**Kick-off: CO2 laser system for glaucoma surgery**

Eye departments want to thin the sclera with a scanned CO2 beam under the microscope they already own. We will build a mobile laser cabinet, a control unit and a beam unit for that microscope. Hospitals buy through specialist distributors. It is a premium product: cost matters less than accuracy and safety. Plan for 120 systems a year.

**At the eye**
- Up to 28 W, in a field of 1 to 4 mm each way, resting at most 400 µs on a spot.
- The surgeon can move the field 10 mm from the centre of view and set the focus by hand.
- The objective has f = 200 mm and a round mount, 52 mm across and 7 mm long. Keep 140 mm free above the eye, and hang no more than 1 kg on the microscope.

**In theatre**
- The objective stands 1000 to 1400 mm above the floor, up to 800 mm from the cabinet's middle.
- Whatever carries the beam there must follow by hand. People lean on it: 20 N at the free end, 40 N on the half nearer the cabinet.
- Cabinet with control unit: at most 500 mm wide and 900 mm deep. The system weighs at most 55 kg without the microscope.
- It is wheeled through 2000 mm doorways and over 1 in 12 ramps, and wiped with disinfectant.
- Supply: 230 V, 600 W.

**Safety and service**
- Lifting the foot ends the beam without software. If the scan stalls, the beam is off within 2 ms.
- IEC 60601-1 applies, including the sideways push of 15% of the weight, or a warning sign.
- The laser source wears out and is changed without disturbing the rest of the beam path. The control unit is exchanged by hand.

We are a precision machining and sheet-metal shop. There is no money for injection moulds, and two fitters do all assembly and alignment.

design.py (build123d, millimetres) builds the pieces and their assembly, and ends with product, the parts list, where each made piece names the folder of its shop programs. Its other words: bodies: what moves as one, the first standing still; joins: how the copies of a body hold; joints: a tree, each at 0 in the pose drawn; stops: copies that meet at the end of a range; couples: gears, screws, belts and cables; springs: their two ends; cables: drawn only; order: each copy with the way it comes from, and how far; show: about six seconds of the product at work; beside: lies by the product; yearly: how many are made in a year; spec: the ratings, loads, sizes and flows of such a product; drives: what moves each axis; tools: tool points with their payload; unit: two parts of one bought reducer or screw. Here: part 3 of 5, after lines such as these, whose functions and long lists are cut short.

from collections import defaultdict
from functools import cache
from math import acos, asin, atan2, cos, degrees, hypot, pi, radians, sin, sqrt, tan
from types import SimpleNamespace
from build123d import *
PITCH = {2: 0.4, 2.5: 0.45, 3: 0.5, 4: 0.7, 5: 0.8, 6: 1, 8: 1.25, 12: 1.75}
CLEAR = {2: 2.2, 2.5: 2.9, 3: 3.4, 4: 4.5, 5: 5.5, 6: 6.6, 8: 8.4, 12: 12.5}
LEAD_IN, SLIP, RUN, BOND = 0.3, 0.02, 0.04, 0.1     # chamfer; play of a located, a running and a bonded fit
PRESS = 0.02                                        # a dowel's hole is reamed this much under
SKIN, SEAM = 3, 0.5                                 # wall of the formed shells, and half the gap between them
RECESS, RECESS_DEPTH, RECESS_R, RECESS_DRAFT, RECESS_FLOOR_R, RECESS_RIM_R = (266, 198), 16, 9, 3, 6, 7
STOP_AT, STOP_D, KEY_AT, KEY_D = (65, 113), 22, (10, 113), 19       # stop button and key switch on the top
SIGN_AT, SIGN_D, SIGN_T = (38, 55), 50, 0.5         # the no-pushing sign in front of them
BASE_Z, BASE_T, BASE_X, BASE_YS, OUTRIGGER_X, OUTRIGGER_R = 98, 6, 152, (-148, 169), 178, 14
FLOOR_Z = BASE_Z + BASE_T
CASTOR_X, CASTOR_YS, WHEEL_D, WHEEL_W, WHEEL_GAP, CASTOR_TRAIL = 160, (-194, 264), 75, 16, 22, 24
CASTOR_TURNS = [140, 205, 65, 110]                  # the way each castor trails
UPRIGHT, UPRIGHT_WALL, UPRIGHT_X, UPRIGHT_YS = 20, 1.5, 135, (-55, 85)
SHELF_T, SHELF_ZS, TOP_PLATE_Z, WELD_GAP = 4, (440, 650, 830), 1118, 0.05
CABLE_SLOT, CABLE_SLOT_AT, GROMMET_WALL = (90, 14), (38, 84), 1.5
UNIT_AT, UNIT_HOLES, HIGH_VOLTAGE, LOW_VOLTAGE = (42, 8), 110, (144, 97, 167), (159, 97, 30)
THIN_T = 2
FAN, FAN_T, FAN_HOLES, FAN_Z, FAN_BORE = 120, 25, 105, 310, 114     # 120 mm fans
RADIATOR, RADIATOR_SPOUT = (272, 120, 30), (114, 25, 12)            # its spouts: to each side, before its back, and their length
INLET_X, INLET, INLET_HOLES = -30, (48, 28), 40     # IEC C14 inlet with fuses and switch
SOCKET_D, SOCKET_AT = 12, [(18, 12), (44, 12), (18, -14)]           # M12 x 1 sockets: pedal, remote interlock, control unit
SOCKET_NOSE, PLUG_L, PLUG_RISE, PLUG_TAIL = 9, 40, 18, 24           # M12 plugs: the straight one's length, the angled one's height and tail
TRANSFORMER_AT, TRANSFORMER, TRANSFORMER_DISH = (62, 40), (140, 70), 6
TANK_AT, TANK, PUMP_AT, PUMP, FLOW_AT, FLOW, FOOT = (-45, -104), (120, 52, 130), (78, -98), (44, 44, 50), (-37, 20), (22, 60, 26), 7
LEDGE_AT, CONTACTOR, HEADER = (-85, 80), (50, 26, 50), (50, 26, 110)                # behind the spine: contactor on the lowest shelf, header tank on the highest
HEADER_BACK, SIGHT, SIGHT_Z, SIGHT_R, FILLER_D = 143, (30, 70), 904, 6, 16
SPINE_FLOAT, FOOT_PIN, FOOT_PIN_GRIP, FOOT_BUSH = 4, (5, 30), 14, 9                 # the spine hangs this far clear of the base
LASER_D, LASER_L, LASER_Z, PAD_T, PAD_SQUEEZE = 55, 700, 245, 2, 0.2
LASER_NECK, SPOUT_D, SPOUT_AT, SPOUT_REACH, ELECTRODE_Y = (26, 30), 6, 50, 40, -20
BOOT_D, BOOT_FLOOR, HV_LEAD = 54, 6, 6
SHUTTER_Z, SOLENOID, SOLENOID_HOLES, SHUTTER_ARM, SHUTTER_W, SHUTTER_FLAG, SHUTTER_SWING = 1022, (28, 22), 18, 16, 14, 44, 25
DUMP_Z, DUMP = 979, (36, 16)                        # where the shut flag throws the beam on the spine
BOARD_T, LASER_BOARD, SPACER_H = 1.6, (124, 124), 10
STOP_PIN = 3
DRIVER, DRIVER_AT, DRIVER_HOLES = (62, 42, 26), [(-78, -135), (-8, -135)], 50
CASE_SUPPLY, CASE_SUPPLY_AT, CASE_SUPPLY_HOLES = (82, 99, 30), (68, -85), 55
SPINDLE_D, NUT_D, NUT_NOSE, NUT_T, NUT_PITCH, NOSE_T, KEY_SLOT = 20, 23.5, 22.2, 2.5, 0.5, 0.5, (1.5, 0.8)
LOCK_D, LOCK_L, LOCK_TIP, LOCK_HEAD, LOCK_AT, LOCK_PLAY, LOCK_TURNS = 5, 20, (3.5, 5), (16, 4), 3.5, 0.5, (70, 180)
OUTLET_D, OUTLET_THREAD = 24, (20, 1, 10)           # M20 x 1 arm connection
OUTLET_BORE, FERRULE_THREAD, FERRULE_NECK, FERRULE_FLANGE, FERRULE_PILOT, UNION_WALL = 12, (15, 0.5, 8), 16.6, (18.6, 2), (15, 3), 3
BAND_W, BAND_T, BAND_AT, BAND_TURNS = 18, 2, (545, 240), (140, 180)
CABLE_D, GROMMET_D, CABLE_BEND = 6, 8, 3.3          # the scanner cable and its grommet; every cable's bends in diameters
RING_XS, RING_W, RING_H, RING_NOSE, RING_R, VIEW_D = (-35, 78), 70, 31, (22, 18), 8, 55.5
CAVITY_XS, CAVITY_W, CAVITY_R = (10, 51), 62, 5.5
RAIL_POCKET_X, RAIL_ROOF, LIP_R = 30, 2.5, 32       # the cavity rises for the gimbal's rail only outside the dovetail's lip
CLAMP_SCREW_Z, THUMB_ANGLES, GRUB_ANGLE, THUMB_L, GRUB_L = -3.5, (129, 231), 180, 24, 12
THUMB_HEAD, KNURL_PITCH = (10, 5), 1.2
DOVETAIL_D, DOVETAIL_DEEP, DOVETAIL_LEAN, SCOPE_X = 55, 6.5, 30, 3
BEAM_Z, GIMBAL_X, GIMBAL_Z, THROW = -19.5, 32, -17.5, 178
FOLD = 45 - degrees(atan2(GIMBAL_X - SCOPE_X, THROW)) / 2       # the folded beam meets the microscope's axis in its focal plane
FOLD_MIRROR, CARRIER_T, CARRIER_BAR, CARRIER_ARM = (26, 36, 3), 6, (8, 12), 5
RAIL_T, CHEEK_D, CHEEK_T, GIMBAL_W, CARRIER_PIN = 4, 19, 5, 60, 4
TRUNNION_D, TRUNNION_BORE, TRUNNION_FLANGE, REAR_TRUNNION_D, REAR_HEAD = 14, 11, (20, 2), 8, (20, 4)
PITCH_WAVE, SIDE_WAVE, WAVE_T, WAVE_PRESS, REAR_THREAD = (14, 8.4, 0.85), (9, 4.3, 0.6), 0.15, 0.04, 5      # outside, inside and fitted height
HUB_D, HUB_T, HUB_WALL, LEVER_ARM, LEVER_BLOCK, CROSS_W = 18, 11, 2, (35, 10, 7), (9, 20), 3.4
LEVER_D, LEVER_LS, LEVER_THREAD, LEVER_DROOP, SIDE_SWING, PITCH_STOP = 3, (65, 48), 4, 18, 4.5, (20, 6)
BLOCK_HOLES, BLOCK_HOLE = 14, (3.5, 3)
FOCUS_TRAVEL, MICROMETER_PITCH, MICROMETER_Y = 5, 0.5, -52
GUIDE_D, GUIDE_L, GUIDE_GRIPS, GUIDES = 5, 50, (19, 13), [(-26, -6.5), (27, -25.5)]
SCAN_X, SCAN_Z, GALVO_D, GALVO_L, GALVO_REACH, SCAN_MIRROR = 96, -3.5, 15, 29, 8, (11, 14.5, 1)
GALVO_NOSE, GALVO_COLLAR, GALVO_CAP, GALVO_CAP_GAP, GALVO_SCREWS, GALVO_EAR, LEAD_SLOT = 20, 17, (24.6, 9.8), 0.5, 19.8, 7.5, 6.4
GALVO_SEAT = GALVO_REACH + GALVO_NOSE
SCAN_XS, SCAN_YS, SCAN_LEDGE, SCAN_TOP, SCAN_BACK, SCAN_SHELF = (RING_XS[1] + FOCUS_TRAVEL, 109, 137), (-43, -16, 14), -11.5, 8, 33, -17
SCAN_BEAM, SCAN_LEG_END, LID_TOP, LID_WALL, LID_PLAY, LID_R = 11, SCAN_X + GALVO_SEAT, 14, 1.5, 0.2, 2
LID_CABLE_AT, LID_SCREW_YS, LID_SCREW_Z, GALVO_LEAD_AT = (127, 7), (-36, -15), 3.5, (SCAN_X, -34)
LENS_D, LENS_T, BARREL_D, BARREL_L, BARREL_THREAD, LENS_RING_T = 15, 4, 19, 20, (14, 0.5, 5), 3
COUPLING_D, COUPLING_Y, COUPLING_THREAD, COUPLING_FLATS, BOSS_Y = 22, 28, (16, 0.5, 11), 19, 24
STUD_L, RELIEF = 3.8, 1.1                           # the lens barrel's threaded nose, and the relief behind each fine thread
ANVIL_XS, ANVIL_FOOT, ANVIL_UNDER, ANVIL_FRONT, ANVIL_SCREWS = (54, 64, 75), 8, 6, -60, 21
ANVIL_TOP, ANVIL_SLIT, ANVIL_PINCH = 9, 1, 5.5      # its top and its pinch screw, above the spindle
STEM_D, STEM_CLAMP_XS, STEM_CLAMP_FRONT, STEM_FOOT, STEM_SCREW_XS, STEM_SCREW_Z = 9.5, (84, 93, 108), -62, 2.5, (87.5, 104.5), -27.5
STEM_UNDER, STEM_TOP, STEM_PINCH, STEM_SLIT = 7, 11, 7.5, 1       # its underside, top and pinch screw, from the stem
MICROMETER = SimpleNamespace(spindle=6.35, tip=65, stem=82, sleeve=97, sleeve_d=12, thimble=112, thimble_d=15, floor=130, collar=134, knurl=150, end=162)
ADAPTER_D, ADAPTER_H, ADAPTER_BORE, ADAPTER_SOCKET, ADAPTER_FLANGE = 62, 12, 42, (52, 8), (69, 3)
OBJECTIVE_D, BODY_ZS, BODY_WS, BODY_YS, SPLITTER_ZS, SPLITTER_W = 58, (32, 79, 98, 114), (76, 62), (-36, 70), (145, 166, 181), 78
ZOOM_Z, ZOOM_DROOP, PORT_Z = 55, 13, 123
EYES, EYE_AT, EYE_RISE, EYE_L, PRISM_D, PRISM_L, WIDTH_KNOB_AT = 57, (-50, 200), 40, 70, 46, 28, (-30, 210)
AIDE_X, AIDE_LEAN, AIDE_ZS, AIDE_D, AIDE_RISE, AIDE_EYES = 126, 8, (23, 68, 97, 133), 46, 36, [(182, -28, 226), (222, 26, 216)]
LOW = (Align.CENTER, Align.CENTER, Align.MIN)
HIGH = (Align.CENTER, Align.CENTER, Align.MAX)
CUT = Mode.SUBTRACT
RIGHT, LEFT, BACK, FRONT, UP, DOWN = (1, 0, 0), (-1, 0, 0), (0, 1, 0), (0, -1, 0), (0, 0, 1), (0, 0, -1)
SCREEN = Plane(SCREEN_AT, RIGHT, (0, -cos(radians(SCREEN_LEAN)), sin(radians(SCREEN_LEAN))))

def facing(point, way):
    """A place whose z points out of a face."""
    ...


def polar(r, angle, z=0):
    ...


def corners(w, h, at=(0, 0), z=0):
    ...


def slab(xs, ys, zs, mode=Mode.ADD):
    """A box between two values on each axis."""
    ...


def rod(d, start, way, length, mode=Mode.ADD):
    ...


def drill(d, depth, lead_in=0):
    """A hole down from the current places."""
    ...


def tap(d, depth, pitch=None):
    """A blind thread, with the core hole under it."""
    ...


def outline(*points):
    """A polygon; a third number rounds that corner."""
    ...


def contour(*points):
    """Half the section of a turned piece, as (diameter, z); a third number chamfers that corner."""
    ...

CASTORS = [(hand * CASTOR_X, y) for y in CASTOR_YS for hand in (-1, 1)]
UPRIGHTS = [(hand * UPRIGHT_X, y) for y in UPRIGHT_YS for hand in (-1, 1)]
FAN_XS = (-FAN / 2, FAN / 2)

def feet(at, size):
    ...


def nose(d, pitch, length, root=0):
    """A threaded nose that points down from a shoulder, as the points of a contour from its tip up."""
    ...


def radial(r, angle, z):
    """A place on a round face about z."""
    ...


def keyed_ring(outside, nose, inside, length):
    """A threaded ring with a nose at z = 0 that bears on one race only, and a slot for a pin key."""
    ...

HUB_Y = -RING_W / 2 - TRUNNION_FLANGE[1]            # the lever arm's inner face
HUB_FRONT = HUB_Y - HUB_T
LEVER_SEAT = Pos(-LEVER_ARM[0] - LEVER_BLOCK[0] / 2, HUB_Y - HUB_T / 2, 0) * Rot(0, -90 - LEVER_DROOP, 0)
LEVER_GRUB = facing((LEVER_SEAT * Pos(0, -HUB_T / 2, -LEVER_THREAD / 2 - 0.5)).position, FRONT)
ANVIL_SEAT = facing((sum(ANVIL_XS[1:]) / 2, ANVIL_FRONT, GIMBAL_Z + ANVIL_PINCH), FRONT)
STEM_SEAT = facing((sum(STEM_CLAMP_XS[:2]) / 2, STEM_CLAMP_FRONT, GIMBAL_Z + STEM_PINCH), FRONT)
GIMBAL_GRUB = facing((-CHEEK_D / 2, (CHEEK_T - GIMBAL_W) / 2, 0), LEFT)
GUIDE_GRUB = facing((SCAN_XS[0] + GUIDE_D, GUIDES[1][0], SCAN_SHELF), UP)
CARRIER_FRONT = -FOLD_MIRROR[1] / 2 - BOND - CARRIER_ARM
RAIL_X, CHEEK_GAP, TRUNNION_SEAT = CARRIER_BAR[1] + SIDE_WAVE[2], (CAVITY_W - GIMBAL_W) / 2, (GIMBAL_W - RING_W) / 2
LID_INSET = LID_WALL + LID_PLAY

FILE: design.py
def dovetail_d(z):
    return DOVETAIL_D - 2 * (DOVETAIL_DEEP + z) * tan(radians(DOVETAIL_LEAN))


def dovetail_seat(angle, back):
    """A place so far behind the dovetail's flank. The thumb screws mount the unit; the set screw between them is then driven home too, and holds it if they slacken."""
    return Pos(SCOPE_X, 0, 0) * radial(dovetail_d(CLAMP_SCREW_Z) / 2 + back, angle, CLAMP_SCREW_Z)


def anvil_screws(y):
    return [facing((sum(ANVIL_XS[:2]) / 2, y, GIMBAL_Z + 1.5 + i * ANVIL_SCREWS / 2), FRONT) for i in (-1, 1)]


def make_ring_plate():
    """The micromanipulator's body."""
    (left, right), half, (nose, flat) = RING_XS, RING_W / 2, RING_NOSE
    with BuildPart() as plate:
        extrude(outline((right, -half), (right, half), (left + nose, half, RING_R), (left, half - flat, RING_R), (left, flat - half, RING_R),
                        (left + nose, -half, RING_R)), RING_H, DOWN)
        drill(VIEW_D, RING_H, LEAD_IN)
        with Locations((SCOPE_X, 0)):
            Cone(dovetail_d(-DOVETAIL_DEEP - 0.5) / 2, dovetail_d(0) / 2, DOVETAIL_DEEP + 0.5, align=HIGH, mode=CUT)
        with BuildSketch(Plane.XY.offset(-DOVETAIL_DEEP)):
            with Locations((sum(CAVITY_XS) / 2, 0)):
                RectangleRounded(CAVITY_XS[1] - CAVITY_XS[0], CAVITY_W, CAVITY_R)
        extrude(amount=-RING_H, mode=CUT)
        with BuildSketch(Plane.XY.offset(-RAIL_ROOF)) as pocket:
            with Locations(((RAIL_POCKET_X + CAVITY_XS[1]) / 2, 0)):
                RectangleRounded(CAVITY_XS[1] - RAIL_POCKET_X, CAVITY_W, CAVITY_R)
            with Locations((SCOPE_X, 0)):
                Circle(LIP_R, mode=CUT)
            fillet(pocket.vertices().filter_by(lambda v: abs(hypot(v.X - SCOPE_X, v.Y) - LIP_R) < 0.01 and abs(v.Y) > 1), CAVITY_R)
        extrude(amount=-DOVETAIL_DEEP, mode=CUT)
        with Locations([dovetail_seat(a, half / 2) for a in (*THUMB_ANGLES, GRUB_ANGLE)]):
            drill(4, half / 2)          # M4
        with Locations(facing((GIMBAL_X, -half, GIMBAL_Z), FRONT)):
            drill(TRUNNION_D, RING_R, LEAD_IN)
        with Locations(facing((GIMBAL_X, half, GIMBAL_Z), BACK)):
            drill(REAR_TRUNNION_D, RING_R, LEAD_IN)
        with Locations(facing((GIMBAL_X - PITCH_STOP[0], -half, GIMBAL_Z), FRONT)):
            drill(STOP_PIN - PRESS, RING_R)
        with Locations(anvil_screws(-half)):
            tap(3, 5)
        with Locations(facing((right, 0, BEAM_Z), RIGHT)):
            drill(BARREL_D + 0.5, right - CAVITY_XS[1])
        # The first pin guides, greased, 28 from the micrometer and 21 deep at least: it would jam only at a friction of 0.37.
        # The second only keeps the scanner from turning.
        for (y, z), play in zip(GUIDES, (RUN / 2, BOND)):
            with Locations(facing((right, y, z), RIGHT)):
                drill(GUIDE_D + play, right - CAVITY_XS[1] + CAVITY_R, LEAD_IN)
    return plate.part


def make_gimbal():
    """Two cheeks on the trunnions, and a rail along the mirror's upper edge."""
    end, half, r = RAIL_X + RAIL_T, CARRIER_T / 2, CHEEK_D / 2
    touch = polar(r, degrees(atan2(half, end) + acos(r / hypot(end, half))))
    with BuildPart() as gimbal:
        with BuildSketch(Plane.XZ):
            Circle(r)
            Polygon((touch.X, -touch.Y), (end, -half), (end, half), (touch.X, touch.Y), align=None)
        extrude(amount=GIMBAL_W / 2, both=True)
        side = GIMBAL_W / 2 - CHEEK_T
        extrude(outline((-CHEEK_D, -side), (RAIL_X, -side, 1.6), (RAIL_X, side, 1.6), (-CHEEK_D, side)), r, both=True, mode=CUT)
        with Locations(facing((0, -GIMBAL_W / 2, 0), FRONT)):
            drill(TRUNNION_D, CHEEK_T, LEAD_IN)
        with Locations(facing((0, GIMBAL_W / 2, 0), BACK)):
            drill(REAR_THREAD, CHEEK_T)     # M5
        with Locations(GIMBAL_GRUB):
            drill(2.5, r)               # M2.5
        rod(CARRIER_PIN, (0, 0, 0), RIGHT, end, CUT)
    return gimbal.part


def make_mirror_carrier():
    """The folding mirror is bonded into its corner; the side lever screws into its arm."""
    (near, far), side = CARRIER_BAR, FOLD_MIRROR[1] / 2
    with BuildPart() as carrier:
        extrude(outline((far, CARRIER_FRONT), (far, side), (near, side), (near, -side - BOND, 1.5), (-CARRIER_T / 2, -side - BOND),
                        (-CARRIER_T / 2, CARRIER_FRONT)), CARRIER_T / 2, both=True)
        rod(3, (near, 0, 0), RIGHT, far - near, CUT)                # M3
        rod(3, (0, CARRIER_FRONT, 0), BACK, CARRIER_ARM, CUT)       # M3
    return carrier.part


def make_carrier_pin():
    """A shoulder screw: it seats on the carrier, z = 0, and its head presses the wave washer through the gimbal's rail."""
    d, top = CARRIER_PIN - RUN, SIDE_WAVE[2] + RAIL_T
    with BuildPart() as pin:
        revolve(contour((0, -4), (3, -4, LEAD_IN), (3, -1), (2.3, -1), (2.3, 0), (d, 0), (d, top), (6, top), (6, top + 2, 0.5), (0, top + 2)), Axis.Z)
        with Locations((0, 0, top + 2)):
            Box(7, 1, 0.8, align=HIGH, mode=CUT)
    return pin.part


def make_front_trunnion():
    """Hollow for the side lever; z = 0 on the ring plate's front face."""
    (flange_d, flange_t), inner = TRUNNION_FLANGE, TRUNNION_SEAT - CHEEK_T
    d, end = TRUNNION_D - SLIP, TRUNNION_FLANGE[1] + HUB_T - HUB_WALL - 0.2
    with BuildPart() as trunnion:
        revolve(contour((TRUNNION_BORE, inner), (d, inner, LEAD_IN), (d, 0), (flange_d, 0), (flange_d, flange_t, LEAD_IN), (d, flange_t), (d, end, LEAD_IN),
                        (TRUNNION_BORE, end)), Axis.Z)
    return trunnion.part

def make_rear_trunnion():
    """A shoulder screw: it seats on the gimbal's cheek, and so sets the wave washer that draws the cheek against the thrust washer; z = 0 on the ring plate's back."""
    (head, head_t), gap, d, pitch = REAR_HEAD, PITCH_WAVE[2], REAR_TRUNNION_D - RUN, PITCH[REAR_THREAD]
    neck, relief = REAR_THREAD - 1.5 * pitch, TRUNNION_SEAT - 1.6 * pitch
    with BuildPart() as trunnion:
        revolve(contour((0, TRUNNION_SEAT - CHEEK_T), (REAR_THREAD, TRUNNION_SEAT - CHEEK_T, 0.5), (REAR_THREAD, relief), (neck, relief), (neck, TRUNNION_SEAT),
                        (d, TRUNNION_SEAT, LEAD_IN), (d, gap), (head, gap), (head, gap + head_t, 1), (0, gap + head_t)), Axis.Z)
        with Locations((0, 0, gap + head_t)):
            Box(2 * head, *KEY_SLOT, align=HIGH, mode=CUT)
    return trunnion.part


def make_lever_arm():
    """Turns the gimbal; the side lever swings in the cross-shaped slot of its hub. Drawn about the gimbal's axis."""
    (reach, high, thick), (block_w, block_h) = LEVER_ARM, LEVER_BLOCK
    stroke = -HUB_FRONT * tan(radians(SIDE_SWING)) + LEVER_D / 2 / cos(radians(SIDE_SWING)) - CROSS_W / 2
    inner = Plane.XZ.offset(-HUB_Y)
    with BuildPart() as arm:
        with BuildSketch(inner):
            Circle(HUB_D / 2)
            with Locations((-reach, 0)):
                RectangleRounded(block_w, block_h, 2)
        extrude(amount=HUB_T)
        slab((-reach, 0), (HUB_Y - thick, HUB_Y), (-high / 2, high / 2))
        with Locations(facing((0, HUB_Y, 0), BACK)):
            drill(TRUNNION_D, HUB_T - HUB_WALL, LEAD_IN)
        with BuildSketch(inner):
            for turn in (FOLD, FOLD + 90):
                SlotCenterToCenter(2 * stroke, CROSS_W, rotation=turn)
        extrude(amount=HUB_T, mode=CUT)
        with Locations(facing((-PITCH_STOP[0], HUB_Y, 0), BACK)):
            drill(PITCH_STOP[1], 4)
        rod(3, (0, HUB_Y - HUB_T / 2 + 1, 0), UP, HUB_D, CUT)       # M3
        with Locations(LEVER_SEAT * Pos(0, 0, 1)):
            tap(3, LEVER_THREAD + 2)
        with Locations([facing((-reach, HUB_FRONT, i * BLOCK_HOLES / 2), FRONT) for i in (-1, 1)]):
            drill(*BLOCK_HOLE)
        with Locations(LEVER_GRUB):
            drill(2, HUB_T / 2)         # M2, locks the pitch lever
    return arm.part


def lever(length):
    """M3 at its root, z = 0."""
    with BuildPart() as part:
        revolve(contour((0, -LEVER_THREAD), (LEVER_D, -LEVER_THREAD, LEAD_IN), (LEVER_D, length, 0.5), (0, length)), Axis.Z)
    return part.part


def make_side_lever():
    return lever(LEVER_LS[0])


def make_pitch_lever():
    return lever(LEVER_LS[1])


def make_anvil():
    """A split clamp that holds the micrometer's spindle fast to the ring plate."""
    (left, middle, right), wall, z = ANVIL_XS, -RING_W / 2, GIMBAL_Z + 1.5
    with BuildPart() as anvil:
        slab((left, middle), (wall - ANVIL_FOOT, wall), (z - ANVIL_SCREWS / 2 - 4, z + ANVIL_SCREWS / 2 + 4))
        with BuildSketch(Plane.XZ.offset(-wall)):
            add(outline((middle - 1, GIMBAL_Z - ANVIL_UNDER), (right, GIMBAL_Z - ANVIL_UNDER, 4), (right, GIMBAL_Z + ANVIL_TOP, 1), (middle - 1, GIMBAL_Z + ANVIL_TOP)))
        extrude(amount=wall - ANVIL_FRONT)
        with Locations(anvil_screws(wall - ANVIL_FOOT)):
            drill(CLEAR[3], ANVIL_FOOT)
            drill(6, 3)
        with Locations(facing((right, MICROMETER_Y, GIMBAL_Z), RIGHT)):
            drill(MICROMETER.spindle + SLIP, right - middle + 1, LEAD_IN)
        slab((left, right), (MICROMETER_Y - ANVIL_SLIT / 2, MICROMETER_Y + ANVIL_SLIT / 2), (GIMBAL_Z, GIMBAL_Z + ANVIL_TOP), CUT)
        with Locations(ANVIL_SEAT):
            drill(5, 2.5)
            drill(CLEAR[2.5], MICROMETER_Y - ANVIL_FRONT)
            tap(2.5, 16)
    return anvil.part


def scanner_plan(inset, end):
    """The scanner's L: one leg for each galvanometer."""
    (left, step, _), (front, middle, back) = SCAN_XS, SCAN_YS
    r, inside = max(LID_R + 2 - inset, 2.2), LID_R + 2 + inset
    return outline((left + inset, front + inset, r), (step - inset, front + inset, r), (step - inset, middle + inset, inside),
                   (end - inset, middle + inset, r), (end - inset, back - inset, r), (left + inset, back - inset, r))


# Each cap's place: x across its galvanometer, y along it, z out of the block
GALVO_CAPS = [Pos(SCAN_X + GALVO_SEAT - GALVO_CAP[1] / 2, 0, SCAN_Z) * Rot(0, 0, 90), Pos(SCAN_X, (GALVO_CAP[1] + BOND) / 2 - GALVO_SEAT, BEAM_Z) * Rot(180, 0, 0)]


def galvo_screws(z):
    return [Pos(i * GALVO_SCREWS / 2, 0, z) for i in (-1, 1)]


def make_galvo_cap():
    (w, length), top, neck = GALVO_CAP, SCAN_TOP - SCAN_Z, GALVO_SCREWS / 2 - 2.4
    with BuildPart() as cap:
        slab((-w / 2, w / 2), (-length / 2, length / 2), (GALVO_CAP_GAP, GALVO_EAR))
        slab((-neck, neck), (-length / 2, length / 2), (GALVO_EAR, top))
        Cylinder((GALVO_D + SLIP) / 2, length, rotation=(90, 0, 0), mode=CUT)
        with Locations(galvo_screws(GALVO_EAR)):
            drill(CLEAR[2], GALVO_EAR)
    return cap.part


def lid_screws(x):
    return [facing((x, y, LID_SCREW_Z), LEFT) for y in LID_SCREW_YS]


def make_scanner_block():
    """Slides on the two guide pins. The beam enters from behind, goes down from the X mirror and leaves the Y mirror along -x."""
    (left, step, end), (front, middle, back) = SCAN_XS, SCAN_YS
    with BuildPart() as block:
        side, inside, wall = back - LID_INSET, LID_R + 2 + LID_INSET, left + LID_INSET
        for rear, top in ((BOSS_Y, SCAN_LEDGE), (SCAN_BACK, SCAN_SHELF)):
            plan = outline((left, front), (step, front), (step, middle, inside), (end, middle, LID_R + 2), (end, side), (step, side), (step, rear), (left, rear))
            extrude(Plane.XY.offset(-RING_H) * plan, top + RING_H, UP)
        extrude(Plane.XY.offset(SCAN_LEDGE) * scanner_plan(LID_INSET, SCAN_LEG_END), SCAN_TOP - SCAN_LEDGE, UP)
        slab((wall, SCAN_X), (0, side), (SCAN_LEDGE, SCAN_TOP))
        with BuildSketch(Plane.XZ.offset(-BOSS_Y)):     # the round boss that takes the coupling
            with Locations((SCAN_X, SCAN_Z)):
                Circle(SCAN_X - wall)
            flank = Vector(step - SCAN_X, SCAN_LEDGE - SCAN_Z)
            touch = polar(SCAN_X - wall, degrees(atan2(flank.Y, flank.X) + acos((SCAN_X - wall) / flank.length)))
            Polygon((wall, SCAN_Z), (wall, SCAN_LEDGE), (step, SCAN_LEDGE), (SCAN_X + touch.X, SCAN_Z + touch.Y), align=None)
        extrude(amount=BOSS_Y - side)
        with Locations(facing((SCAN_LEG_END, 0, SCAN_Z), RIGHT)):
            drill(GALVO_D + SLIP, SCAN_LEG_END - SCAN_X + SCAN_MIRROR[0] / 2 + 2)
        with Locations(facing((SCAN_X, front, BEAM_Z), FRONT)):
            drill(GALVO_D + SLIP, SCAN_MIRROR[0] / 2 + 2 - front)
            drill(GALVO_COLLAR + 0.5, -GALVO_SEAT - front)
        for place in GALVO_CAPS:
            with Locations(place):
                Box(2 * GALVO_CAP[0], GALVO_CAP[1] + BOND, RING_H, align=LOW, mode=CUT)
                with Locations(galvo_screws(0)):
                    tap(2, 6)
        rod(SCAN_BEAM, (SCAN_X, 0, BEAM_Z), UP, RING_H, CUT)
        with Locations(facing((SCAN_X, BOSS_Y, SCAN_Z), BACK)):
            tap(COUPLING_THREAD[0], COUPLING_THREAD[2], COUPLING_THREAD[1])
            drill(SCAN_BEAM, BOSS_Y)
        with Locations(facing((left, 0, BEAM_Z), LEFT)):
            tap(BARREL_THREAD[0], BARREL_THREAD[2], BARREL_THREAD[1])
            drill(SCAN_BEAM, SCAN_X - left)
        for (y, z), grip in zip(GUIDES, GUIDE_GRIPS):
            rod(GUIDE_D - PRESS, (left, y, z), RIGHT, grip, CUT)
        with Locations(GUIDE_GRUB):
            drill(3, SCAN_SHELF - GUIDES[1][1])     # M3, locks the rear guide pin
        with Locations(lid_screws(left + LID_INSET)):
            tap(2, 4)
        with Locations(stem_screws(front)):
            tap(3, 7)
        with BuildSketch(Plane.XY.offset(BEAM_Z)):
            SlotCenterPoint((SCAN_X, front), GALVO_LEAD_AT, LEAD_SLOT)      # the Y galvanometer's lead slides in from the front
        extrude(amount=RING_H, mode=CUT)
    return block.part


def make_scanner_cover():
    with BuildPart() as cover:
        extrude(Plane.XY.offset(SCAN_LEDGE) * scanner_plan(0, SCAN_XS[2]), LID_TOP - SCAN_LEDGE, UP)
        fillet(cover.faces().sort_by(Axis.Z)[-1].edges(), LID_R)
        extrude(Plane.XY.offset(SCAN_LEDGE) * scanner_plan(LID_WALL, SCAN_XS[2]), LID_TOP - LID_WALL - SCAN_LEDGE, UP, mode=CUT)
        with BuildSketch(Plane.XZ.offset(-SCAN_YS[2])):
            add(outline((SCAN_XS[0], SCAN_LEDGE), (SCAN_XS[1] + 0.5, SCAN_LEDGE), (SCAN_XS[1] + 0.5, SCAN_TOP + 0.5, COUPLING_D / 2), (SCAN_XS[0], SCAN_TOP + 0.5)))
            with Locations(LID_CABLE_AT):
                Circle(GROMMET_D / 2)
        extrude(amount=LID_WALL + LID_R, mode=CUT)
        with BuildSketch(Plane.YZ.offset(SCAN_XS[0])):
            SlotCenterPoint((GUIDES[0][0], SCAN_LEDGE), GUIDES[0], GUIDE_D + 1.5)
            with Locations((0, BEAM_Z)):
                Circle(BARREL_D / 2 + 0.5)
        extrude(amount=LID_WALL, mode=CUT)
        with Locations(lid_screws(SCAN_XS[0])):
            drill(CLEAR[2], LID_WALL)
    return cover.part


def make_coupling():
    """z = 0 on the scanner block's boss, into which it is tightened by its flats, with threadlocker; ends in the arm's M20 x 1."""
    (d, pitch, deep), (arm_d, arm_pitch, arm_l), (pilot, reach) = COUPLING_THREAD, OUTLET_THREAD, FERRULE_PILOT
    face, relief = COUPLING_Y - BOSS_Y, arm_d - 2 * arm_pitch
    tip = face + arm_l - 1
    with BuildPart() as coupling:
        revolve(contour((OUTLET_BORE, 0.5 - deep), *nose(d, pitch, deep - 0.5), (COUPLING_D, 0), (COUPLING_D, face), (relief, face), (relief, face + 2), (arm_d, face + 2),
                        (arm_d, tip, 0.5), (pilot, tip, LEAD_IN), (pilot, tip - reach - 0.5), (OUTLET_BORE, tip - reach - 0.5)), Axis.Z)
        for hand in (-1, 1):
            slab((hand * COUPLING_FLATS / 2, hand * COUPLING_D), (-COUPLING_D, COUPLING_D), (0, face), CUT)
    return coupling.part


LENS_SEAT = BARREL_L - LENS_RING_T - 2 - LENS_T


def make_lens_barrel():
    """z = 0 on the scanner block's left face; the lens lies on a shoulder under a threaded ring."""
    d, pitch, _ = BARREL_THREAD
    with BuildPart() as barrel:
        revolve(contour((SCAN_BEAM, -STUD_L), (d, -STUD_L, LEAD_IN), (d, -RELIEF), (d - 2 * pitch, -RELIEF), (d - 2 * pitch, 0), (BARREL_D, 0),
                        (BARREL_D, BARREL_L, LEAD_IN), (LENS_D + 1, BARREL_L), (LENS_D + 1, LENS_SEAT + LENS_T), (LENS_D + 0.5, LENS_SEAT + LENS_T),
                        (LENS_D + 0.5, LENS_SEAT + LENS_T - 1.5), (LENS_D + BOND, LENS_SEAT + LENS_T - 1.5), (LENS_D + BOND, LENS_SEAT), (SCAN_BEAM, LENS_SEAT)), Axis.Z)
    return barrel.part


def make_lens_ring():
    return keyed_ring(LENS_D + 1, LENS_D - 0.2, LENS_D - 2.5, LENS_RING_T)


def stem_screws(y):
    return [facing((x, y, STEM_SCREW_Z), FRONT) for x in STEM_SCREW_XS]


def make_stem_clamp():
    """A split clamp for the micrometer's 9.5 mm stem, on the scanner block's front."""
    (left, middle, right), wall = STEM_CLAMP_XS, SCAN_YS[0]
    with BuildPart() as clamp:
        slab((left, middle), (STEM_CLAMP_FRONT, wall), (GIMBAL_Z - STEM_UNDER, GIMBAL_Z + STEM_TOP))
        slab((left, right), (wall - STEM_FOOT, wall), (-RING_H, SCAN_LEDGE))
        with Locations(facing((left, MICROMETER_Y, GIMBAL_Z), LEFT)):
            drill(STEM_D, middle - left, LEAD_IN)
        slab((left, middle), (MICROMETER_Y - STEM_SLIT / 2, MICROMETER_Y + STEM_SLIT / 2), (GIMBAL_Z, GIMBAL_Z + STEM_TOP), CUT)
        with Locations(STEM_SEAT):
            drill(5, 2.5)
            drill(CLEAR[2.5], MICROMETER_Y - STEM_CLAMP_FRONT)
            tap(2.5, 16)
        with Locations(stem_screws(wall - STEM_FOOT)):
            drill(CLEAR[3], STEM_FOOT)
    return clamp.part


def adapter_grubs():
    return [facing(polar(ADAPTER_D / 2, a, ADAPTER_H - ADAPTER_SOCKET[1] / 2), polar(1, a)) for a in (90, 210, 330)]


def make_adapter():
    """Three set screws hold it on the objective's 52 mm mount. The screws on one side of its dovetail and the lip on the other draw the ring plate up to its flange, which seats all round."""
    d, depth, rim, (flange_d, flange_t) = ADAPTER_SOCKET[0] + BOND, ADAPTER_SOCKET[1], 0.5 - DOVETAIL_DEEP, ADAPTER_FLANGE
    with BuildPart() as adapter:
        revolve(contour((ADAPTER_BORE, -DOVETAIL_DEEP), (dovetail_d(rim), -DOVETAIL_DEEP, 0.2), (dovetail_d(rim), rim), (dovetail_d(0), 0), (flange_d, 0),
                        (flange_d, flange_t, 0.5), (ADAPTER_D, flange_t), (ADAPTER_D, ADAPTER_H, 0.5), (d, ADAPTER_H, LEAD_IN), (d, ADAPTER_H - depth),
                        (ADAPTER_BORE, ADAPTER_H - depth)), Axis.Z)
        with Locations(adapter_grubs()):
            drill(3, ADAPTER_D / 4)     # M3
    return adapter.part


# ================================================================ bought parts
HEADS = {"Cap screw": {2: (3.8, 2), 2.5: (4.5, 2.5), 3: (5.5, 3), 4: (7, 4), 5: (8.5, 5), 6: (10, 6)},
         "Button screw": {3: (5.7, 1.65), 4: (7.6, 2.2), 5: (9.5, 2.75)}, "Countersunk screw": {4: (8.96, 2.48)}}
KEYS = {"Cap screw": {2: 1.5, 2.5: 2, 3: 2.5, 4: 3, 5: 4, 6: 5}, "Button screw": {3: 2, 4: 2.5, 5: 3}, "Countersunk screw": {4: 2.5},
        "Set screw": {2: 0.9, 2.5: 1.3, 3: 1.5, 4: 2, 6: 3}}
NORMS = {"Cap screw": "ISO4762", "Button screw": "ISO7380", "Countersunk screw": "ISO10642", "Set screw": "ISO4026"}


def turned(*points):
    with BuildPart() as part:
        revolve(contour(*points), Axis.Z)
    return part.part


def make_screw(kind, d, length):
    head, high = HEADS.get(kind, {}).get(d, (d, 0))
    top = {"Cap screw": [(d, 0), (head, 0), (head, high, 0.1 * d), (0, high)],
           "Button screw": [(d, 0), (head, 0), (head, 0.2 * high), (0.8 * head, 0.65 * high), (0.45 * head, high), (0, high)],
           "Countersunk screw": [(d, -high), (head, 0), (0, 0)], "Set screw": [(d, 0), (0, 0)]}[kind]
    with BuildPart() as screw:
        revolve(contour((0, -length), (d, -length, 0.12 * d), *top), Axis.Z)
        with BuildSketch(Plane.XY.offset(top[-1][1])):
            RegularPolygon(KEYS[kind][d] / 2, 6, major_radius=False)
        extrude(amount=-0.4 * d, mode=CUT)
    return screw.part


def make_nut(d, flats, high):
    with BuildPart() as nut:
        with BuildSketch():
            RegularPolygon(flats / 2, 6, major_radius=False)
            Circle(d / 2, mode=CUT)
        extrude(amount=high)
    return nut.part


def make_pin(d, length):
    return turned((0, 0), (d, 0, 0.1 * d), (d, length, 0.1 * d), (0, length))


def make_disc(d, t):
    return turned((0, 0), (d, 0), (d, t), (0, t))


def make_block(w, h, t, r=2):
    with BuildPart() as block:
        with BuildSketch():
            RectangleRounded(w, h, r)
        extrude(amount=t)
    return block.part


def make_outer_ring(k):
    return turned((k.inner + SLIP, 0), (k.race, 0, 0.3), (k.race, k.width, 0.3), (k.inner + SLIP, k.width))


CASTOR_PIN = (11, 32)


def make_castor_stem():
    (pin, deep), seat = CASTOR_PIN, BASE_Z - 4
    return turned((0, seat - deep), (pin, seat - deep), (pin, seat), (24, seat), (24, BASE_Z), (12, BASE_Z), (12, FLOOR_Z + 14, 1), (0, FLOOR_Z + 14))


@cache
def make_castor_body():
    """The web between the twin wheels, with the hood over them; it trails along +x."""
    (pin, deep), top, axle = CASTOR_PIN, BASE_Z - 4.2, (CASTOR_TRAIL, WHEEL_D / 2)
    with BuildPart() as body:
        with BuildSketch(Plane.XZ):
            with Locations(axle):
                Circle(WHEEL_D / 2 - 3)
            Polygon((-10, axle[1]), (CASTOR_TRAIL + 24, axle[1] + 24), (10, top - 6), (-10, top - 6), align=None)
        extrude(amount=WHEEL_GAP / 2 - 0.5, both=True)
        rod(28, (0, 0, WHEEL_D + 1), UP, top - WHEEL_D - 1)
        with BuildSketch(Plane.XZ):
            with Locations(axle):
                Circle(WHEEL_D / 2 + 5)
                Circle(WHEEL_D / 2 + 1.5, mode=CUT)
            Polygon(axle, (axle[0] - WHEEL_D, axle[1] + 30), (axle[0] + 20, axle[1] + WHEEL_D), align=None, mode=Mode.INTERSECT)
        extrude(amount=WHEEL_GAP / 2 + WHEEL_W - 3, both=True)
        rod(pin + 0.1, (0, 0, top), DOWN, deep, CUT)
        rod(8.1, (axle[0], -WHEEL_GAP, axle[1]), BACK, 2 * WHEEL_GAP, CUT)
    return body.part


def make_castor_pedal():
    """Trodden down, it locks both wheels and the swivel; the lock itself lies inside the body"""
    with BuildPart() as pedal:
        with BuildSketch(Plane.XZ):
            with Locations((CASTOR_TRAIL, WHEEL_D / 2)):
                add(outline((14, 24), (24, 22), (42, 28, 1), (42, 33, 1), (14, 35, 2)))
        extrude(amount=WHEEL_GAP / 2 - 0.5, both=True)
        add(make_castor_body(), mode=CUT)
    return pedal.part


HUBCAP = (56, 2)


def make_castor_wheels():
    inner, outer, (cap, cap_t) = WHEEL_GAP / 2, WHEEL_GAP / 2 + WHEEL_W, HUBCAP
    half = [(8, inner), (WHEEL_D, inner, 2), (WHEEL_D, outer, 3), (cap, outer), (cap, outer - cap_t), (0, outer - cap_t)]
    return turned(*half, *[(p[0], -p[1], *p[2:]) for p in half[::-1]])


def make_hubcap():
    cap, t = HUBCAP
    return turned((0, 0), (cap, 0), (cap, t), (cap - 8, t + 1), (cap / 2, t + 1), (cap / 2 - 3, t), (0, t))


def make_footed_unit(size):
    """A housing with a foot to each side."""
    with BuildPart() as unit:
        add(make_block(*size, 6))
        add(make_block(size[0] + 4 * FOOT, 2 * FOOT, 3))
        with Locations([(*p, 3) for p in feet((0, 0), size)]):
            drill(CLEAR[4], 3)
    return unit.part


def make_floor_unit(size):
    """With two hose spouts on its back."""
    w, d, h = size
    with BuildPart() as unit:
        add(make_footed_unit(size))
        for x in (-w / 4, w / 4):
            rod(SPOUT_D, (x, d / 2 - 4, h - 12), BACK, 14)
    return unit.part


HEADER_Z, HEADER_DRAIN = SHELF_ZS[2] + SHELF_T, 35


def make_header_tank():
    """The loop's highest point, where it bleeds itself; its sight glass and filler stand in a window of the rear shell."""
    (w, d, h), back = HEADER, HEADER_BACK - LEDGE_AT[1]
    with BuildPart() as tank:
        add(make_footed_unit(HEADER))
        slab((-w / 2, w / 2), (0, back), (0, h))
        with Locations(facing((0, back, SIGHT_Z - HEADER_Z), BACK)):
            add(make_block(*SIGHT, 2 * SKIN, SIGHT_R))
        rod(FILLER_D, (0, back, SIGHT_Z + SIGHT[1] / 2 - SIGHT[0] / 2 - HEADER_Z), BACK, 20)
        rod(SPOUT_D, (0, 0, LASER_Z + LASER_L - SPOUT_AT - HEADER_Z), RIGHT, w / 2 + 10)
        rod(SPOUT_D, (0, HEADER_DRAIN, 0), DOWN, 10)
    return tank.part


def make_transformer():
    d, h = TRANSFORMER
    return turned((CLEAR[6], 0), (d, 0, 8), (d, h, 8), (d / 2, h), (d / 3, h - TRANSFORMER_DISH), (CLEAR[6], h - TRANSFORMER_DISH))


def make_shelf_unit(w, d, h):
    """A power supply on its mounting flange."""
    with BuildPart() as unit:
        add(make_block(UNIT_HOLES + 14, UNIT_HOLES + 14, 1.5, 3))
        add(make_block(w, d, h))
        with Locations(corners(UNIT_HOLES, UNIT_HOLES, z=1.5)):
            drill(CLEAR[4], 1.5)
    return unit.part


def make_tapped_unit(size, holes):
    with BuildPart() as unit:
        add(make_block(*size))
        with Locations([facing(p, DOWN) for p in holes]):
            drill(3, 6)
    return unit.part


def make_fan():
    with BuildPart() as fan:
        add(make_block(FAN - 0.4, FAN - 0.4, FAN_T, 5))
        rod(FAN_BORE, (0, 0, 0), UP, FAN_T, CUT)
        rod(42, (0, 0, 0), UP, FAN_T - 2)
        with PolarLocations(FAN_BORE / 4 + 1, 7):
            with Locations((0, 0, FAN_T / 2)):
                Box(FAN_BORE / 2, 24, 1.5, rotation=(35, 0, 0))
        with Locations(corners(FAN_HOLES, FAN_HOLES, z=FAN_T)):
            drill(CLEAR[4], FAN_T)
    return fan.part


def radiator_holes():
    return [p for x in FAN_XS for p in corners(FAN_HOLES, FAN_HOLES, (x, 0))]


def make_radiator():
    """Fed at its top, by a hose that rises all the way to the header tank, so that its air leaves."""
    (w, h, t), (x, z, length) = RADIATOR, RADIATOR_SPOUT
    with BuildPart() as radiator:
        add(make_block(w, h, t, 4))
        with Locations((0, 0, t / 2)):
            with GridLocations(8, 0, 28, 1):
                Box(5.5, FAN_HOLES - 10, t, mode=CUT)
        with Locations([facing(p, DOWN) for p in radiator_holes()]):
            drill(4, 6)
        for hand in (-1, 1):
            rod(SPOUT_D, (hand * x, hand * h / 2, z), (0, hand, 0), length)
    return radiator.part


def make_laser_tube():
    """Sealed glass CO2 tube with its water jacket, mirror mounts, spouts and electrode pins."""
    with BuildPart() as tube:
        d, neck = LASER_NECK
        revolve(contour((0, 0), (d, 0), (d, neck), (LASER_D, neck, 2), (LASER_D, LASER_L - neck, 2), (d, LASER_L - neck), (d, LASER_L), (0, LASER_L)), Axis.Z)
        for z in (SPOUT_AT, LASER_L - SPOUT_AT):
            rod(SPOUT_D, (0, 0, z), RIGHT, SPOUT_REACH)
        for z, way in ((neck, DOWN), (LASER_L - neck, UP)):
            rod(2, (0, ELECTRODE_Y, z), way, 10)
    return tube.part


def make_anode_boot():
    """Potted over the tube's lower end, the anode pin and the joint of its lead."""
    d, neck = LASER_NECK
    with BuildPart() as boot:
        revolve(contour((0, -BOOT_FLOOR), (BOOT_D, -BOOT_FLOOR, 1), (BOOT_D, neck), (d, neck), (d, 0), (0, 0)), Axis.Z)
        rod(2, (0, ELECTRODE_Y, neck), DOWN, neck, CUT)
        rod(HV_LEAD, (0, ELECTRODE_Y, neck - 10), DOWN, neck, CUT)
    return boot.part


def make_foot_bush():
    """z = 0 on the base plate."""
    d, lip = FOOT_BUSH, FOOT_BUSH + 4
    return turned((FOOT_PIN[0], 1.5), (lip, 1.5), (lip, 0), (d, 0), (d, -BASE_T), (d + 2, -BASE_T), (d + 2, -BASE_T - 1.5), (FOOT_PIN[0], -BASE_T - 1.5))


def make_beam_dump():
    """Measures the tube's power before the shutter opens, and gives its heat to the spine."""
    d, t = DUMP
    with BuildPart() as dump:
        revolve(contour((0, 0), (d, 0), (d, t, 1), (d / 2, t), (d / 2, t / 2), (0, t / 2)), Axis.Z)
        with Locations([facing(p, DOWN) for p in DUMP_SPOTS]):
            drill(3, 6)
    return dump.part


def make_solenoid():
    d, length = SOLENOID
    with BuildPart() as solenoid:
        revolve(contour((0, -length), (d, -length), (d, 0, 1), (5.1, 0), (5.1, -16), (0, -16)), Axis.Z)
        with Locations([facing((i * SOLENOID_HOLES / 2, 0, -length), DOWN) for i in (-1, 1)]):
            drill(3, 6)
    return solenoid.part


def make_solenoid_rotor():
    with BuildPart() as rotor:
        revolve(contour((0, -15.8), (5, -15.8), (5, 0.2), (8, 0.2), (8, 2), (5, 2), (5, 3.4), (3, 3.4), (3, -4), (0, -4)), Axis.Z)
        slab((-3, 3), (-3, -1.5), (2, 4), CUT)
    return rotor.part


def make_detector():
    return turned((4, 0), (20, 0), (20, 10), (12, 10), (12, 9), (0, 9), (0, 6), (4, 6))


def make_inlet():
    w, h = INLET
    with BuildPart() as inlet:
        add(make_block(w + 4, INLET_HOLES + 8, 2, 4))
        with BuildSketch():
            RectangleRounded(w - 0.6, h - 0.6, 2)
        extrude(amount=-28)
        slab((-w / 2 + 3, 2), (-9, 9), (-14, 2), CUT)
        slab((8, w / 2 - 3), (-9, 9), (2, 5))
        with Locations([(0, i * INLET_HOLES / 2, 2) for i in (-1, 1)]):
            drill(CLEAR[3], 2)
    return inlet.part


def make_socket(d):
    return turned((0, -14), (d, -14), (d, 0), (d + 5, 0), (d + 5, 2), (d + 3, 2), (d + 3, SOCKET_NOSE), (d, SOCKET_NOSE), (d, 1.5), (0, 1.5))


def plug(d, *body):
    """A plug's threaded ring with what follows it; z = 0 at the socket's seat."""
    return turned((0, 2.5), (d, 2.5, 0.5), (d, SOCKET_NOSE), (d + 3, SOCKET_NOSE), *body)


def make_straight_plug():
    return plug(SOCKET_D, (15, 20), (13, 20), (13, PLUG_L - 8), (8, PLUG_L), (0, PLUG_L))


def make_shorting_plug():
    return plug(SOCKET_D, (15, 20, 1), (0, 20))


def make_angled_plug(d):
    with BuildPart() as part:
        add(plug(d, (d + 3, PLUG_RISE - 5), (d + 1, PLUG_RISE - 5), (d + 1, PLUG_RISE + 6, 1), (0, PLUG_RISE + 6)))
        rod(9, (0, 0, PLUG_RISE), RIGHT, PLUG_TAIL)
    return part.part


def make_cover_switch():
    """The rear shell holds its plunger 2 mm in."""
    return turned((0, -22), (SOCKET_D, -22), (SOCKET_D, 0), (17, 0), (17, 1.5), (6, 1.5), (6, 3), (0, 3))


def make_stop_button():
    return turned((0, -38), (STOP_D, -38), (STOP_D, 0), (29, 0), (29, 8), (18, 8), (18, 14), (38, 14), (38, 20), (26, 25), (0, 26))


def make_key_switch():
    with BuildPart() as switch:
        revolve(contour((0, -30), (KEY_D, -30), (KEY_D, 0), (24, 0), (24, 4, 1), (0, 4)), Axis.Z)
        slab((-10, 10), (-1, 1), (4, 22))
    return switch.part


def make_push_sign():
    """Only its red ring and bar are drawn."""
    with BuildPart() as sign:
        with BuildSketch():
            Circle(SIGN_D / 2)
            Circle(0.4 * SIGN_D, mode=CUT)
            Rectangle(0.9 * SIGN_D, 0.08 * SIGN_D, rotation=-45)
        extrude(amount=SIGN_T)
    return sign.part


def make_board_spacer():
    with BuildPart() as spacer:
        add(make_nut(4, 7, SPACER_H))
        rod(4, (0, 0, -6), UP, 9)
    return spacer.part


def make_pedal():
    """Foot switch under its guard."""
    with BuildPart() as pedal:
        with BuildSketch(Plane.XZ):
            add(outline((-70, 0), (70, 0), (70, 110, 30), (-70, 110, 30)))
            add(outline((-67, 5), (67, 5), (67, 107, 27), (-67, 107, 27)), mode=CUT)
        extrude(amount=75, both=True)
        with BuildSketch(Plane.YZ):
            Polygon((-70, 4), (55, 4), (55, 22), (-70, 42), align=None)
        extrude(amount=42, both=True)
    return pedal.part


def make_band(tube):
    """A hook-and-loop band round a tube, with the eye that holds the scanner cable."""
    with BuildPart() as band:
        with BuildSketch():
            for grow, mode in ((BAND_T, Mode.ADD), (0, CUT)):
                Circle(tube / 2 + grow, mode=mode)
                with Locations((tube / 2 + BAND_T + CABLE_D / 2, 0)):
                    Circle(CABLE_D / 2 + 0.2 + grow, mode=mode)
        extrude(amount=BAND_W / 2, both=True)
    return band.part


def make_galvo():
    """z = 0 at the mirror's middle; the motor lies along +z, and its lead leaves the collar's flat along +x."""
    tail = GALVO_REACH + GALVO_L
    with BuildPart() as motor:
        revolve(contour((3.1, GALVO_REACH), (GALVO_D, GALVO_REACH, LEAD_IN), (GALVO_D, GALVO_SEAT), (GALVO_COLLAR, GALVO_SEAT), (GALVO_COLLAR, tail), (0, tail),
                        (0, GALVO_L), (3.1, GALVO_L)), Axis.Z)
        for hand in (-1, 1):
            slab((hand * GALVO_D / 2, hand * GALVO_D), (-GALVO_D, GALVO_D), (GALVO_SEAT, tail), CUT)
        with Locations((0, 0, tail)):
            Box(1, 8, 1.2, align=HIGH, mode=CUT)
    return motor.part


def make_galvo_rotor():
    """The shaft; its tip is cut back behind the mirror, which faces +x."""
    length, _, t = SCAN_MIRROR
    with BuildPart() as rotor:
        rod(3, (0, 0, 0), UP, GALVO_L - 0.1)
        slab((-t, 2), (-2, 2), (0, length / 2), CUT)
    return rotor.part


def knurl(d, start, end):
    """A straight knurl about z."""
    with Locations((0, 0, (start + end) / 2)):
        with PolarLocations(d / 2, round(pi * d / KNURL_PITCH)):
            Box(KNURL_PITCH / 2, KNURL_PITCH / 2, end - start, rotation=(0, 0, 45), mode=CUT)


def make_micrometer_spindle():
    m = MICROMETER
    return turned((0, m.tip), (m.spindle, m.tip, LEAD_IN), (m.spindle, m.floor), (4, m.floor), (4, m.collar), (8, m.collar), (8, m.collar + 2), (0, m.collar + 2))


def make_micrometer_sleeve():
    m, bore = MICROMETER, MICROMETER.spindle + RUN
    with BuildPart() as sleeve:
        revolve(contour((bore, m.stem), (STEM_D, m.stem), (STEM_D, m.sleeve), (m.sleeve_d, m.sleeve), (m.sleeve_d, m.floor - FOCUS_TRAVEL), (bore, m.floor - FOCUS_TRAVEL)), Axis.Z)
        with Locations([(-m.sleeve_d / 2, 0, m.thimble + k) for k in range(-FOCUS_TRAVEL, FOCUS_TRAVEL + 1)]):
            Box(0.5, 3, 0.2, mode=CUT)          # the scale's millimetre ticks
    return sleeve.part


def make_micrometer_thimble():
    m, bore = MICROMETER, MICROMETER.sleeve_d + 0.1
    with BuildPart() as thimble:
        revolve(contour((bore, m.thimble), (bore + 0.6, m.thimble), (m.thimble_d - 0.6, m.thimble + 6), (m.thimble_d - 0.6, m.floor), (m.thimble_d, m.floor),
                        (m.thimble_d, m.knurl, 1), (8, m.knurl), (8, m.knurl + 2), (10, m.knurl + 2), (10, m.end, 1), (0, m.end), (0, m.collar + 2),
                        (8 + RUN, m.collar + 2), (8 + RUN, m.collar), (4 + RUN, m.collar), (4 + RUN, m.floor), (bore, m.floor)), Axis.Z)
        with Locations((0, 0, m.thimble + 6)):
            with PolarLocations(m.thimble_d / 2 - 0.3, 25):
                Box(0.5, 0.25, 5, mode=CUT)     # the scale's ticks
        knurl(m.thimble_d, m.floor + 2, m.knurl)
        knurl(10, m.knurl + 2, m.end)
    return thimble.part


def make_thumb_screw():
    """Its cone point lies flat on the dovetail's flank; z = 0 under the head."""
    d, h = THUMB_HEAD
    with BuildPart() as screw:
        revolve(contour((0, -THUMB_L), (4, 2 * tan(radians(DOVETAIL_LEAN)) - THUMB_L), (4, 0), (d, 0, 0.5), (d, h, 0.5), (0, h)), Axis.Z)
        knurl(d, 0, h)
    return screw.part


def make_dovetail_screw():
    """A set screw with the same point."""
    with BuildPart() as screw:
        revolve(contour((0, -GRUB_L), (4, 2 * tan(radians(DOVETAIL_LEAN)) - GRUB_L), (4, 0), (0, 0)), Axis.Z)
        with BuildSketch():
            RegularPolygon(KEYS["Set screw"][4] / 2, 6, major_radius=False)
        extrude(amount=-2.5, mode=CUT)
    return screw.part


def make_wave_washer(outside, inside, gap):
    """Three waves, between faces at z = 0 and that gap; drawn a little into both."""
    rise = (gap - WAVE_T) / 2 + WAVE_PRESS
    rims = [Edge.make_spline([polar(d / 2, a, (gap - WAVE_T) / 2 + rise * cos(radians(3 * a))) for a in range(0, 360, 15)], periodic=True) for d in (inside, outside)]
    with BuildPart() as washer:
        extrude(Face.make_surface_from_curves(*rims), WAVE_T, UP)
    return washer.part


def make_lock_screw():
    """z = 0 under the head."""
    (tip, tip_l), (head, head_t) = LOCK_TIP, LOCK_HEAD
    return turned((0, -LOCK_L), (tip, -LOCK_L, LEAD_IN), (tip, tip_l - LOCK_L), (LOCK_D, tip_l - LOCK_L, 0.5), (LOCK_D, 0), (head, 0, 0.5), (head, head_t, 0.5), (0, head_t))


def make_grommet(bore, d, wall):
    return turned((bore, 1.5), (d + 3, 1.5), (d + 3, 0), (d, 0), (d, -wall), (d + 2, -wall), (d + 2, -wall - 1), (bore, -wall - 1))

def make_slot_grommet():
    """z = 0 under the shelf."""
    with BuildPart() as grommet:
        for z, high, lip in ((-1.5, 1.5, 2), (0, SHELF_T, 0), (SHELF_T, 1.5, 3)):
            with BuildSketch(Plane.XY.offset(z)):
                SlotOverall(*(size + lip for size in CABLE_SLOT))
                SlotOverall(*(size - 2 * GROMMET_WALL for size in CABLE_SLOT), mode=CUT)
            extrude(amount=high)
    return grommet.part


# ---- the microscope head
EYE_PLACES = [Pos(hand * EYES / 2, *EYE_AT) * Rot(90 - EYE_RISE, 0, 0) for hand in (-1, 1)]
AIDE = Pos(AIDE_X, 0, PORT_Z) * Rot(0, AIDE_LEAN, 0)
AIDE_EYE_PLACES = [Pos(p) * Rot(0, 90 - AIDE_RISE, 0) for p in AIDE_EYES]


def make_objective():
    d, depth = ADAPTER_SOCKET
    return turned((0, ADAPTER_H - depth + 2), (d - 10, ADAPTER_H - depth + 1), (d, ADAPTER_H - depth + 1, 0.5), (d, ADAPTER_H), (OBJECTIVE_D, ADAPTER_H), (OBJECTIVE_D, 22),
                  (OBJECTIVE_D + 3, 22), (OBJECTIVE_D + 3, BODY_ZS[0]), (0, BODY_ZS[0]))


def make_microscope_body():
    with BuildPart() as body:
        for z, w in zip(BODY_ZS, (BODY_WS[0], BODY_WS[0], BODY_WS[1], BODY_WS[1])):
            with BuildSketch(Plane.XY.offset(z)):
                with Locations((0, sum(BODY_YS) / 2)):
                    RectangleRounded(w, BODY_YS[1] - BODY_YS[0], 18)
        loft(ruled=True)
    return body.part


def make_zoom_knob():
    with BuildPart() as knob:
        revolve(contour((0, 0), (44, 0), (44, 11, 2), (0, 11)), Axis.Z)
        with Locations(Pos(0, 0, 6) * Rot(0, ZOOM_DROOP, 0)):
            add(turned((0, 0), (18, 0), (18, 12), (34, 12), (34, 16, 1), (23, 16), (21, 42, 2), (0, 42)))
    return knob.part


@cache
def make_binocular():
    with BuildPart() as head:
        with Locations(EYE_PLACES):
            Cylinder(PRISM_D / 2, PRISM_L, align=HIGH)
        with BuildSketch(Plane.YZ):
            add(outline((EYE_AT[0] + 8, SPLITTER_ZS[2]), (20, SPLITTER_ZS[2]), (20, EYE_AT[1] + 14, 12), (EYE_AT[0] + 22, EYE_AT[1] + 22, 5)))
        extrude(amount=EYES / 2 + PRISM_D / 2 - 2, both=True)
    return head.part


def make_beam_splitter():
    with BuildPart() as splitter:
        for z, w in zip((BODY_ZS[-1], *SPLITTER_ZS), (SPLITTER_W, SPLITTER_W, SPLITTER_W + 8, SPLITTER_W)):
            with BuildSketch(Plane.XY.offset(z)):
                RectangleRounded(w, 66, 14)
        loft(ruled=True)
        rod(28, (0, 0, PORT_Z + 5), LEFT, SPLITTER_W / 2 + 12)
        add(make_binocular(), mode=CUT)
    return splitter.part


def make_eyepiece():
    return turned((0, 0), (32, 0), (32, 20), (36, 22), (36, 48), (33, 50), (33, 56), (38, 60), (38, EYE_L, 1), (26, EYE_L), (20, EYE_L - 6), (0, EYE_L - 6))


def make_aide_bridge():
    start = SPLITTER_W / 2
    with BuildPart() as bridge:
        with Locations(Pos(0, 0, PORT_Z) * Rot(0, 90, 0)):
            add(turned((0, start), (30, start), (34, start + 22), (42, start + 22), (42, start + 56), (38, start + 58), (38, AIDE_X), (0, AIDE_X)))
        with Locations(AIDE):
            add(turned((0, -20), (AIDE_D - 22, -20), (AIDE_D - 8, -14), (AIDE_D - 2, -2), (AIDE_D - 2, AIDE_ZS[0]), (0, AIDE_ZS[0])))
    return bridge.part


@cache
def make_aide_binocular():
    with BuildPart() as head:
        with Locations(AIDE * Pos(-14, 0, AIDE_ZS[2])):
            add(make_block(42, 50, AIDE_ZS[3] - AIDE_ZS[2], 8))
        with Locations(AIDE_EYE_PLACES[0] * Pos(-2, 20, -50)):
            add(make_block(54, 80, 36, 12))
        with Locations(AIDE_EYE_PLACES[0]):
            Cylinder(PRISM_D / 2 + 2, PRISM_L, align=HIGH)
        with Locations(AIDE_EYE_PLACES[1]):
            Cylinder(PRISM_D / 2 - 2, PRISM_L + 16, align=HIGH)
        with Locations(AIDE * Pos(0, 0, AIDE_ZS[1])):
            Cylinder(AIDE_D / 2, AIDE_ZS[1], align=HIGH, mode=CUT)
    return head.part


def make_aide_collar():
    with BuildPart() as collar:
        with Locations(AIDE * Pos(-2, 0, AIDE_ZS[1])):
            add(make_block(64, 52, AIDE_ZS[2] - AIDE_ZS[1], 18))
        add(make_aide_binocular(), mode=CUT)
    return collar.solids().sort_by(SortBy.VOLUME)[-1]


def make_display(w, h):
    """A display module: its glass lies on the panel, its body hangs through the window."""
    with BuildPart() as display:
        add(make_block(w, h, 1.5))
        with BuildSketch():
            RectangleRounded(w - 7, h - 7, 3.5)
        extrude(amount=-10)
    return display.part


DRIVER_SPOTS = [(i * DRIVER_HOLES / 2, 0, 0) for i in (-1, 1)]
SUPPLY_SPOTS = [(0, i * CASE_SUPPLY_HOLES / 2, 0) for i in (-1, 1)]
DUMP_SPOTS = [(i * SOLENOID_HOLES / 2, 0, 0) for i in (-1, 1)]


# ================================================================ assembly: where each copy goes, on which body, at which step
places, bodies, screws = defaultdict(list), defaultdict(list, cabinet=[]), {}
order, groups, joins, joints = [], [], [], []


def numbers(v):
    return [round(c, 4) for c in Vector(v)]


def along(place, way=UP):
    return numbers((place * Pos(way)).position - place.position)


def put(piece, place, body="cabinet"):
    places[piece].append(place)
    bodies[body].append(f"{piece}-{len(places[piece])}")
    return bodies[body][-1]


def step(steps, copies, way=None, travel=0, **words):
    steps.append({"put": copies, **({"from": way, "travel": travel} if way else {}), **words})
    return copies


def fit(steps, piece, place, body="cabinet", way=UP, travel=30, **words):
    """Puts one copy in along one of its own axes; the first of a group needs no way."""
    return step(steps, [put(piece, place, body)], along(place, way) if steps and way else None, travel, **words)[0]


def screw(steps, kind, d, length, seats, body="cabinet", aside=None, room=1):
    """Screws go in along their axes; under a shelf they come from the side first.
    Set screws, spindles, locknuts, retainers, ferrule, coupling, levers, pivot screws and the screws of fans, pump and shutter go in with a medium threadlocker."""
    name = f"{kind} M{d}x{length}"
    screws[name] = (kind, d, length)
    ways = defaultdict(list)
    for seat in seats:
        ways[tuple(along(seat))].append(put(name, seat, body))
    if aside:
        return step(steps, ways[UP], path=[[0, 0, length + room], aside])
    return [c for way, copies in ways.items() for c in step(steps, copies, list(way), length + room)]


def fit_group(steps, name, inner, way, travel, **words):
    groups.append({"group": name, "steps": inner})
    step(steps, ["@" + name], way, travel, **words)


def join(how, base, *others):
    joins.extend([other, base, how] for other in others)


def hinge(name, on, moves, place, **words):
    joints.append({"name": name, "type": "hinge", "on": on, "moves": moves, "at": numbers(place.position), "axis": along(place), **words})


def build_frame():
    frame = []
    base = fit(frame, "Base plate", Pos(0, 0, BASE_Z))
    uprights = [fit(frame, "Upright", Pos(x, y, FLOOR_Z) * Rot(0, 0, 90 + 90 * (x / UPRIGHT_X))) for x, y in UPRIGHTS]
    join("weld", base, *uprights)
    for z in SHELF_ZS:
        join("weld", fit(frame, "Shelf", Pos(0, 0, z), travel=TOP_PLATE_Z - z + 5), *uprights)
    join("weld", fit(frame, "Top plate", Pos(0, 0, TOP_PLATE_Z)), *uprights)
    join("weld", fit(frame, "Fan plate", FAN_PLATE), base, *uprights[:2])
    join("weld", fit(frame, "Screen bracket", SCREEN.offset(-RECESS_DEPTH - SKIN - THIN_T).location, travel=60), *uprights[:2])
    join("weld", base, fit(frame, "Connector plate", CONNECTORS * Pos(0, 0, -SHELF_T), way=FRONT if along(CONNECTORS, BACK)[2] < 0 else BACK))
    order.extend(frame)
    for n, ((x, y), turn) in enumerate(zip(CASTORS, CASTOR_TURNS), 1):
        swivel = Pos(x, y, 0) * Rot(0, 0, turn)
        axle = swivel * Pos(CASTOR_TRAIL, 0, WHEEL_D / 2) * Rot(90, 0, 0)
        caps = [put("Hubcap", axle * Rot(a, 0, 0) * Pos(0, 0, WHEEL_GAP / 2 + WHEEL_W - HUBCAP[1]), f"wheel {n}") for a in (0, 180)]
        stem, body, wheels = put("Castor stem", swivel), put("Castor body", swivel, f"castor {n}"), put("Castor wheels", axle, f"wheel {n}")
        step(order, [stem, body, wheels, put("Castor pedal", swivel, f"castor {n}"), *caps], DOWN, 25)
        fit(order, "Castor nut", Pos(x, y, FLOOR_Z))
        hinge(f"castor {n}", "cabinet", f"castor {n}", swivel * Pos(0, 0, BASE_Z - 20), holds_by=[body, stem])
        hinge(f"wheel {n}", f"castor {n}", f"wheel {n}", axle, holds_by=[wheels, body])
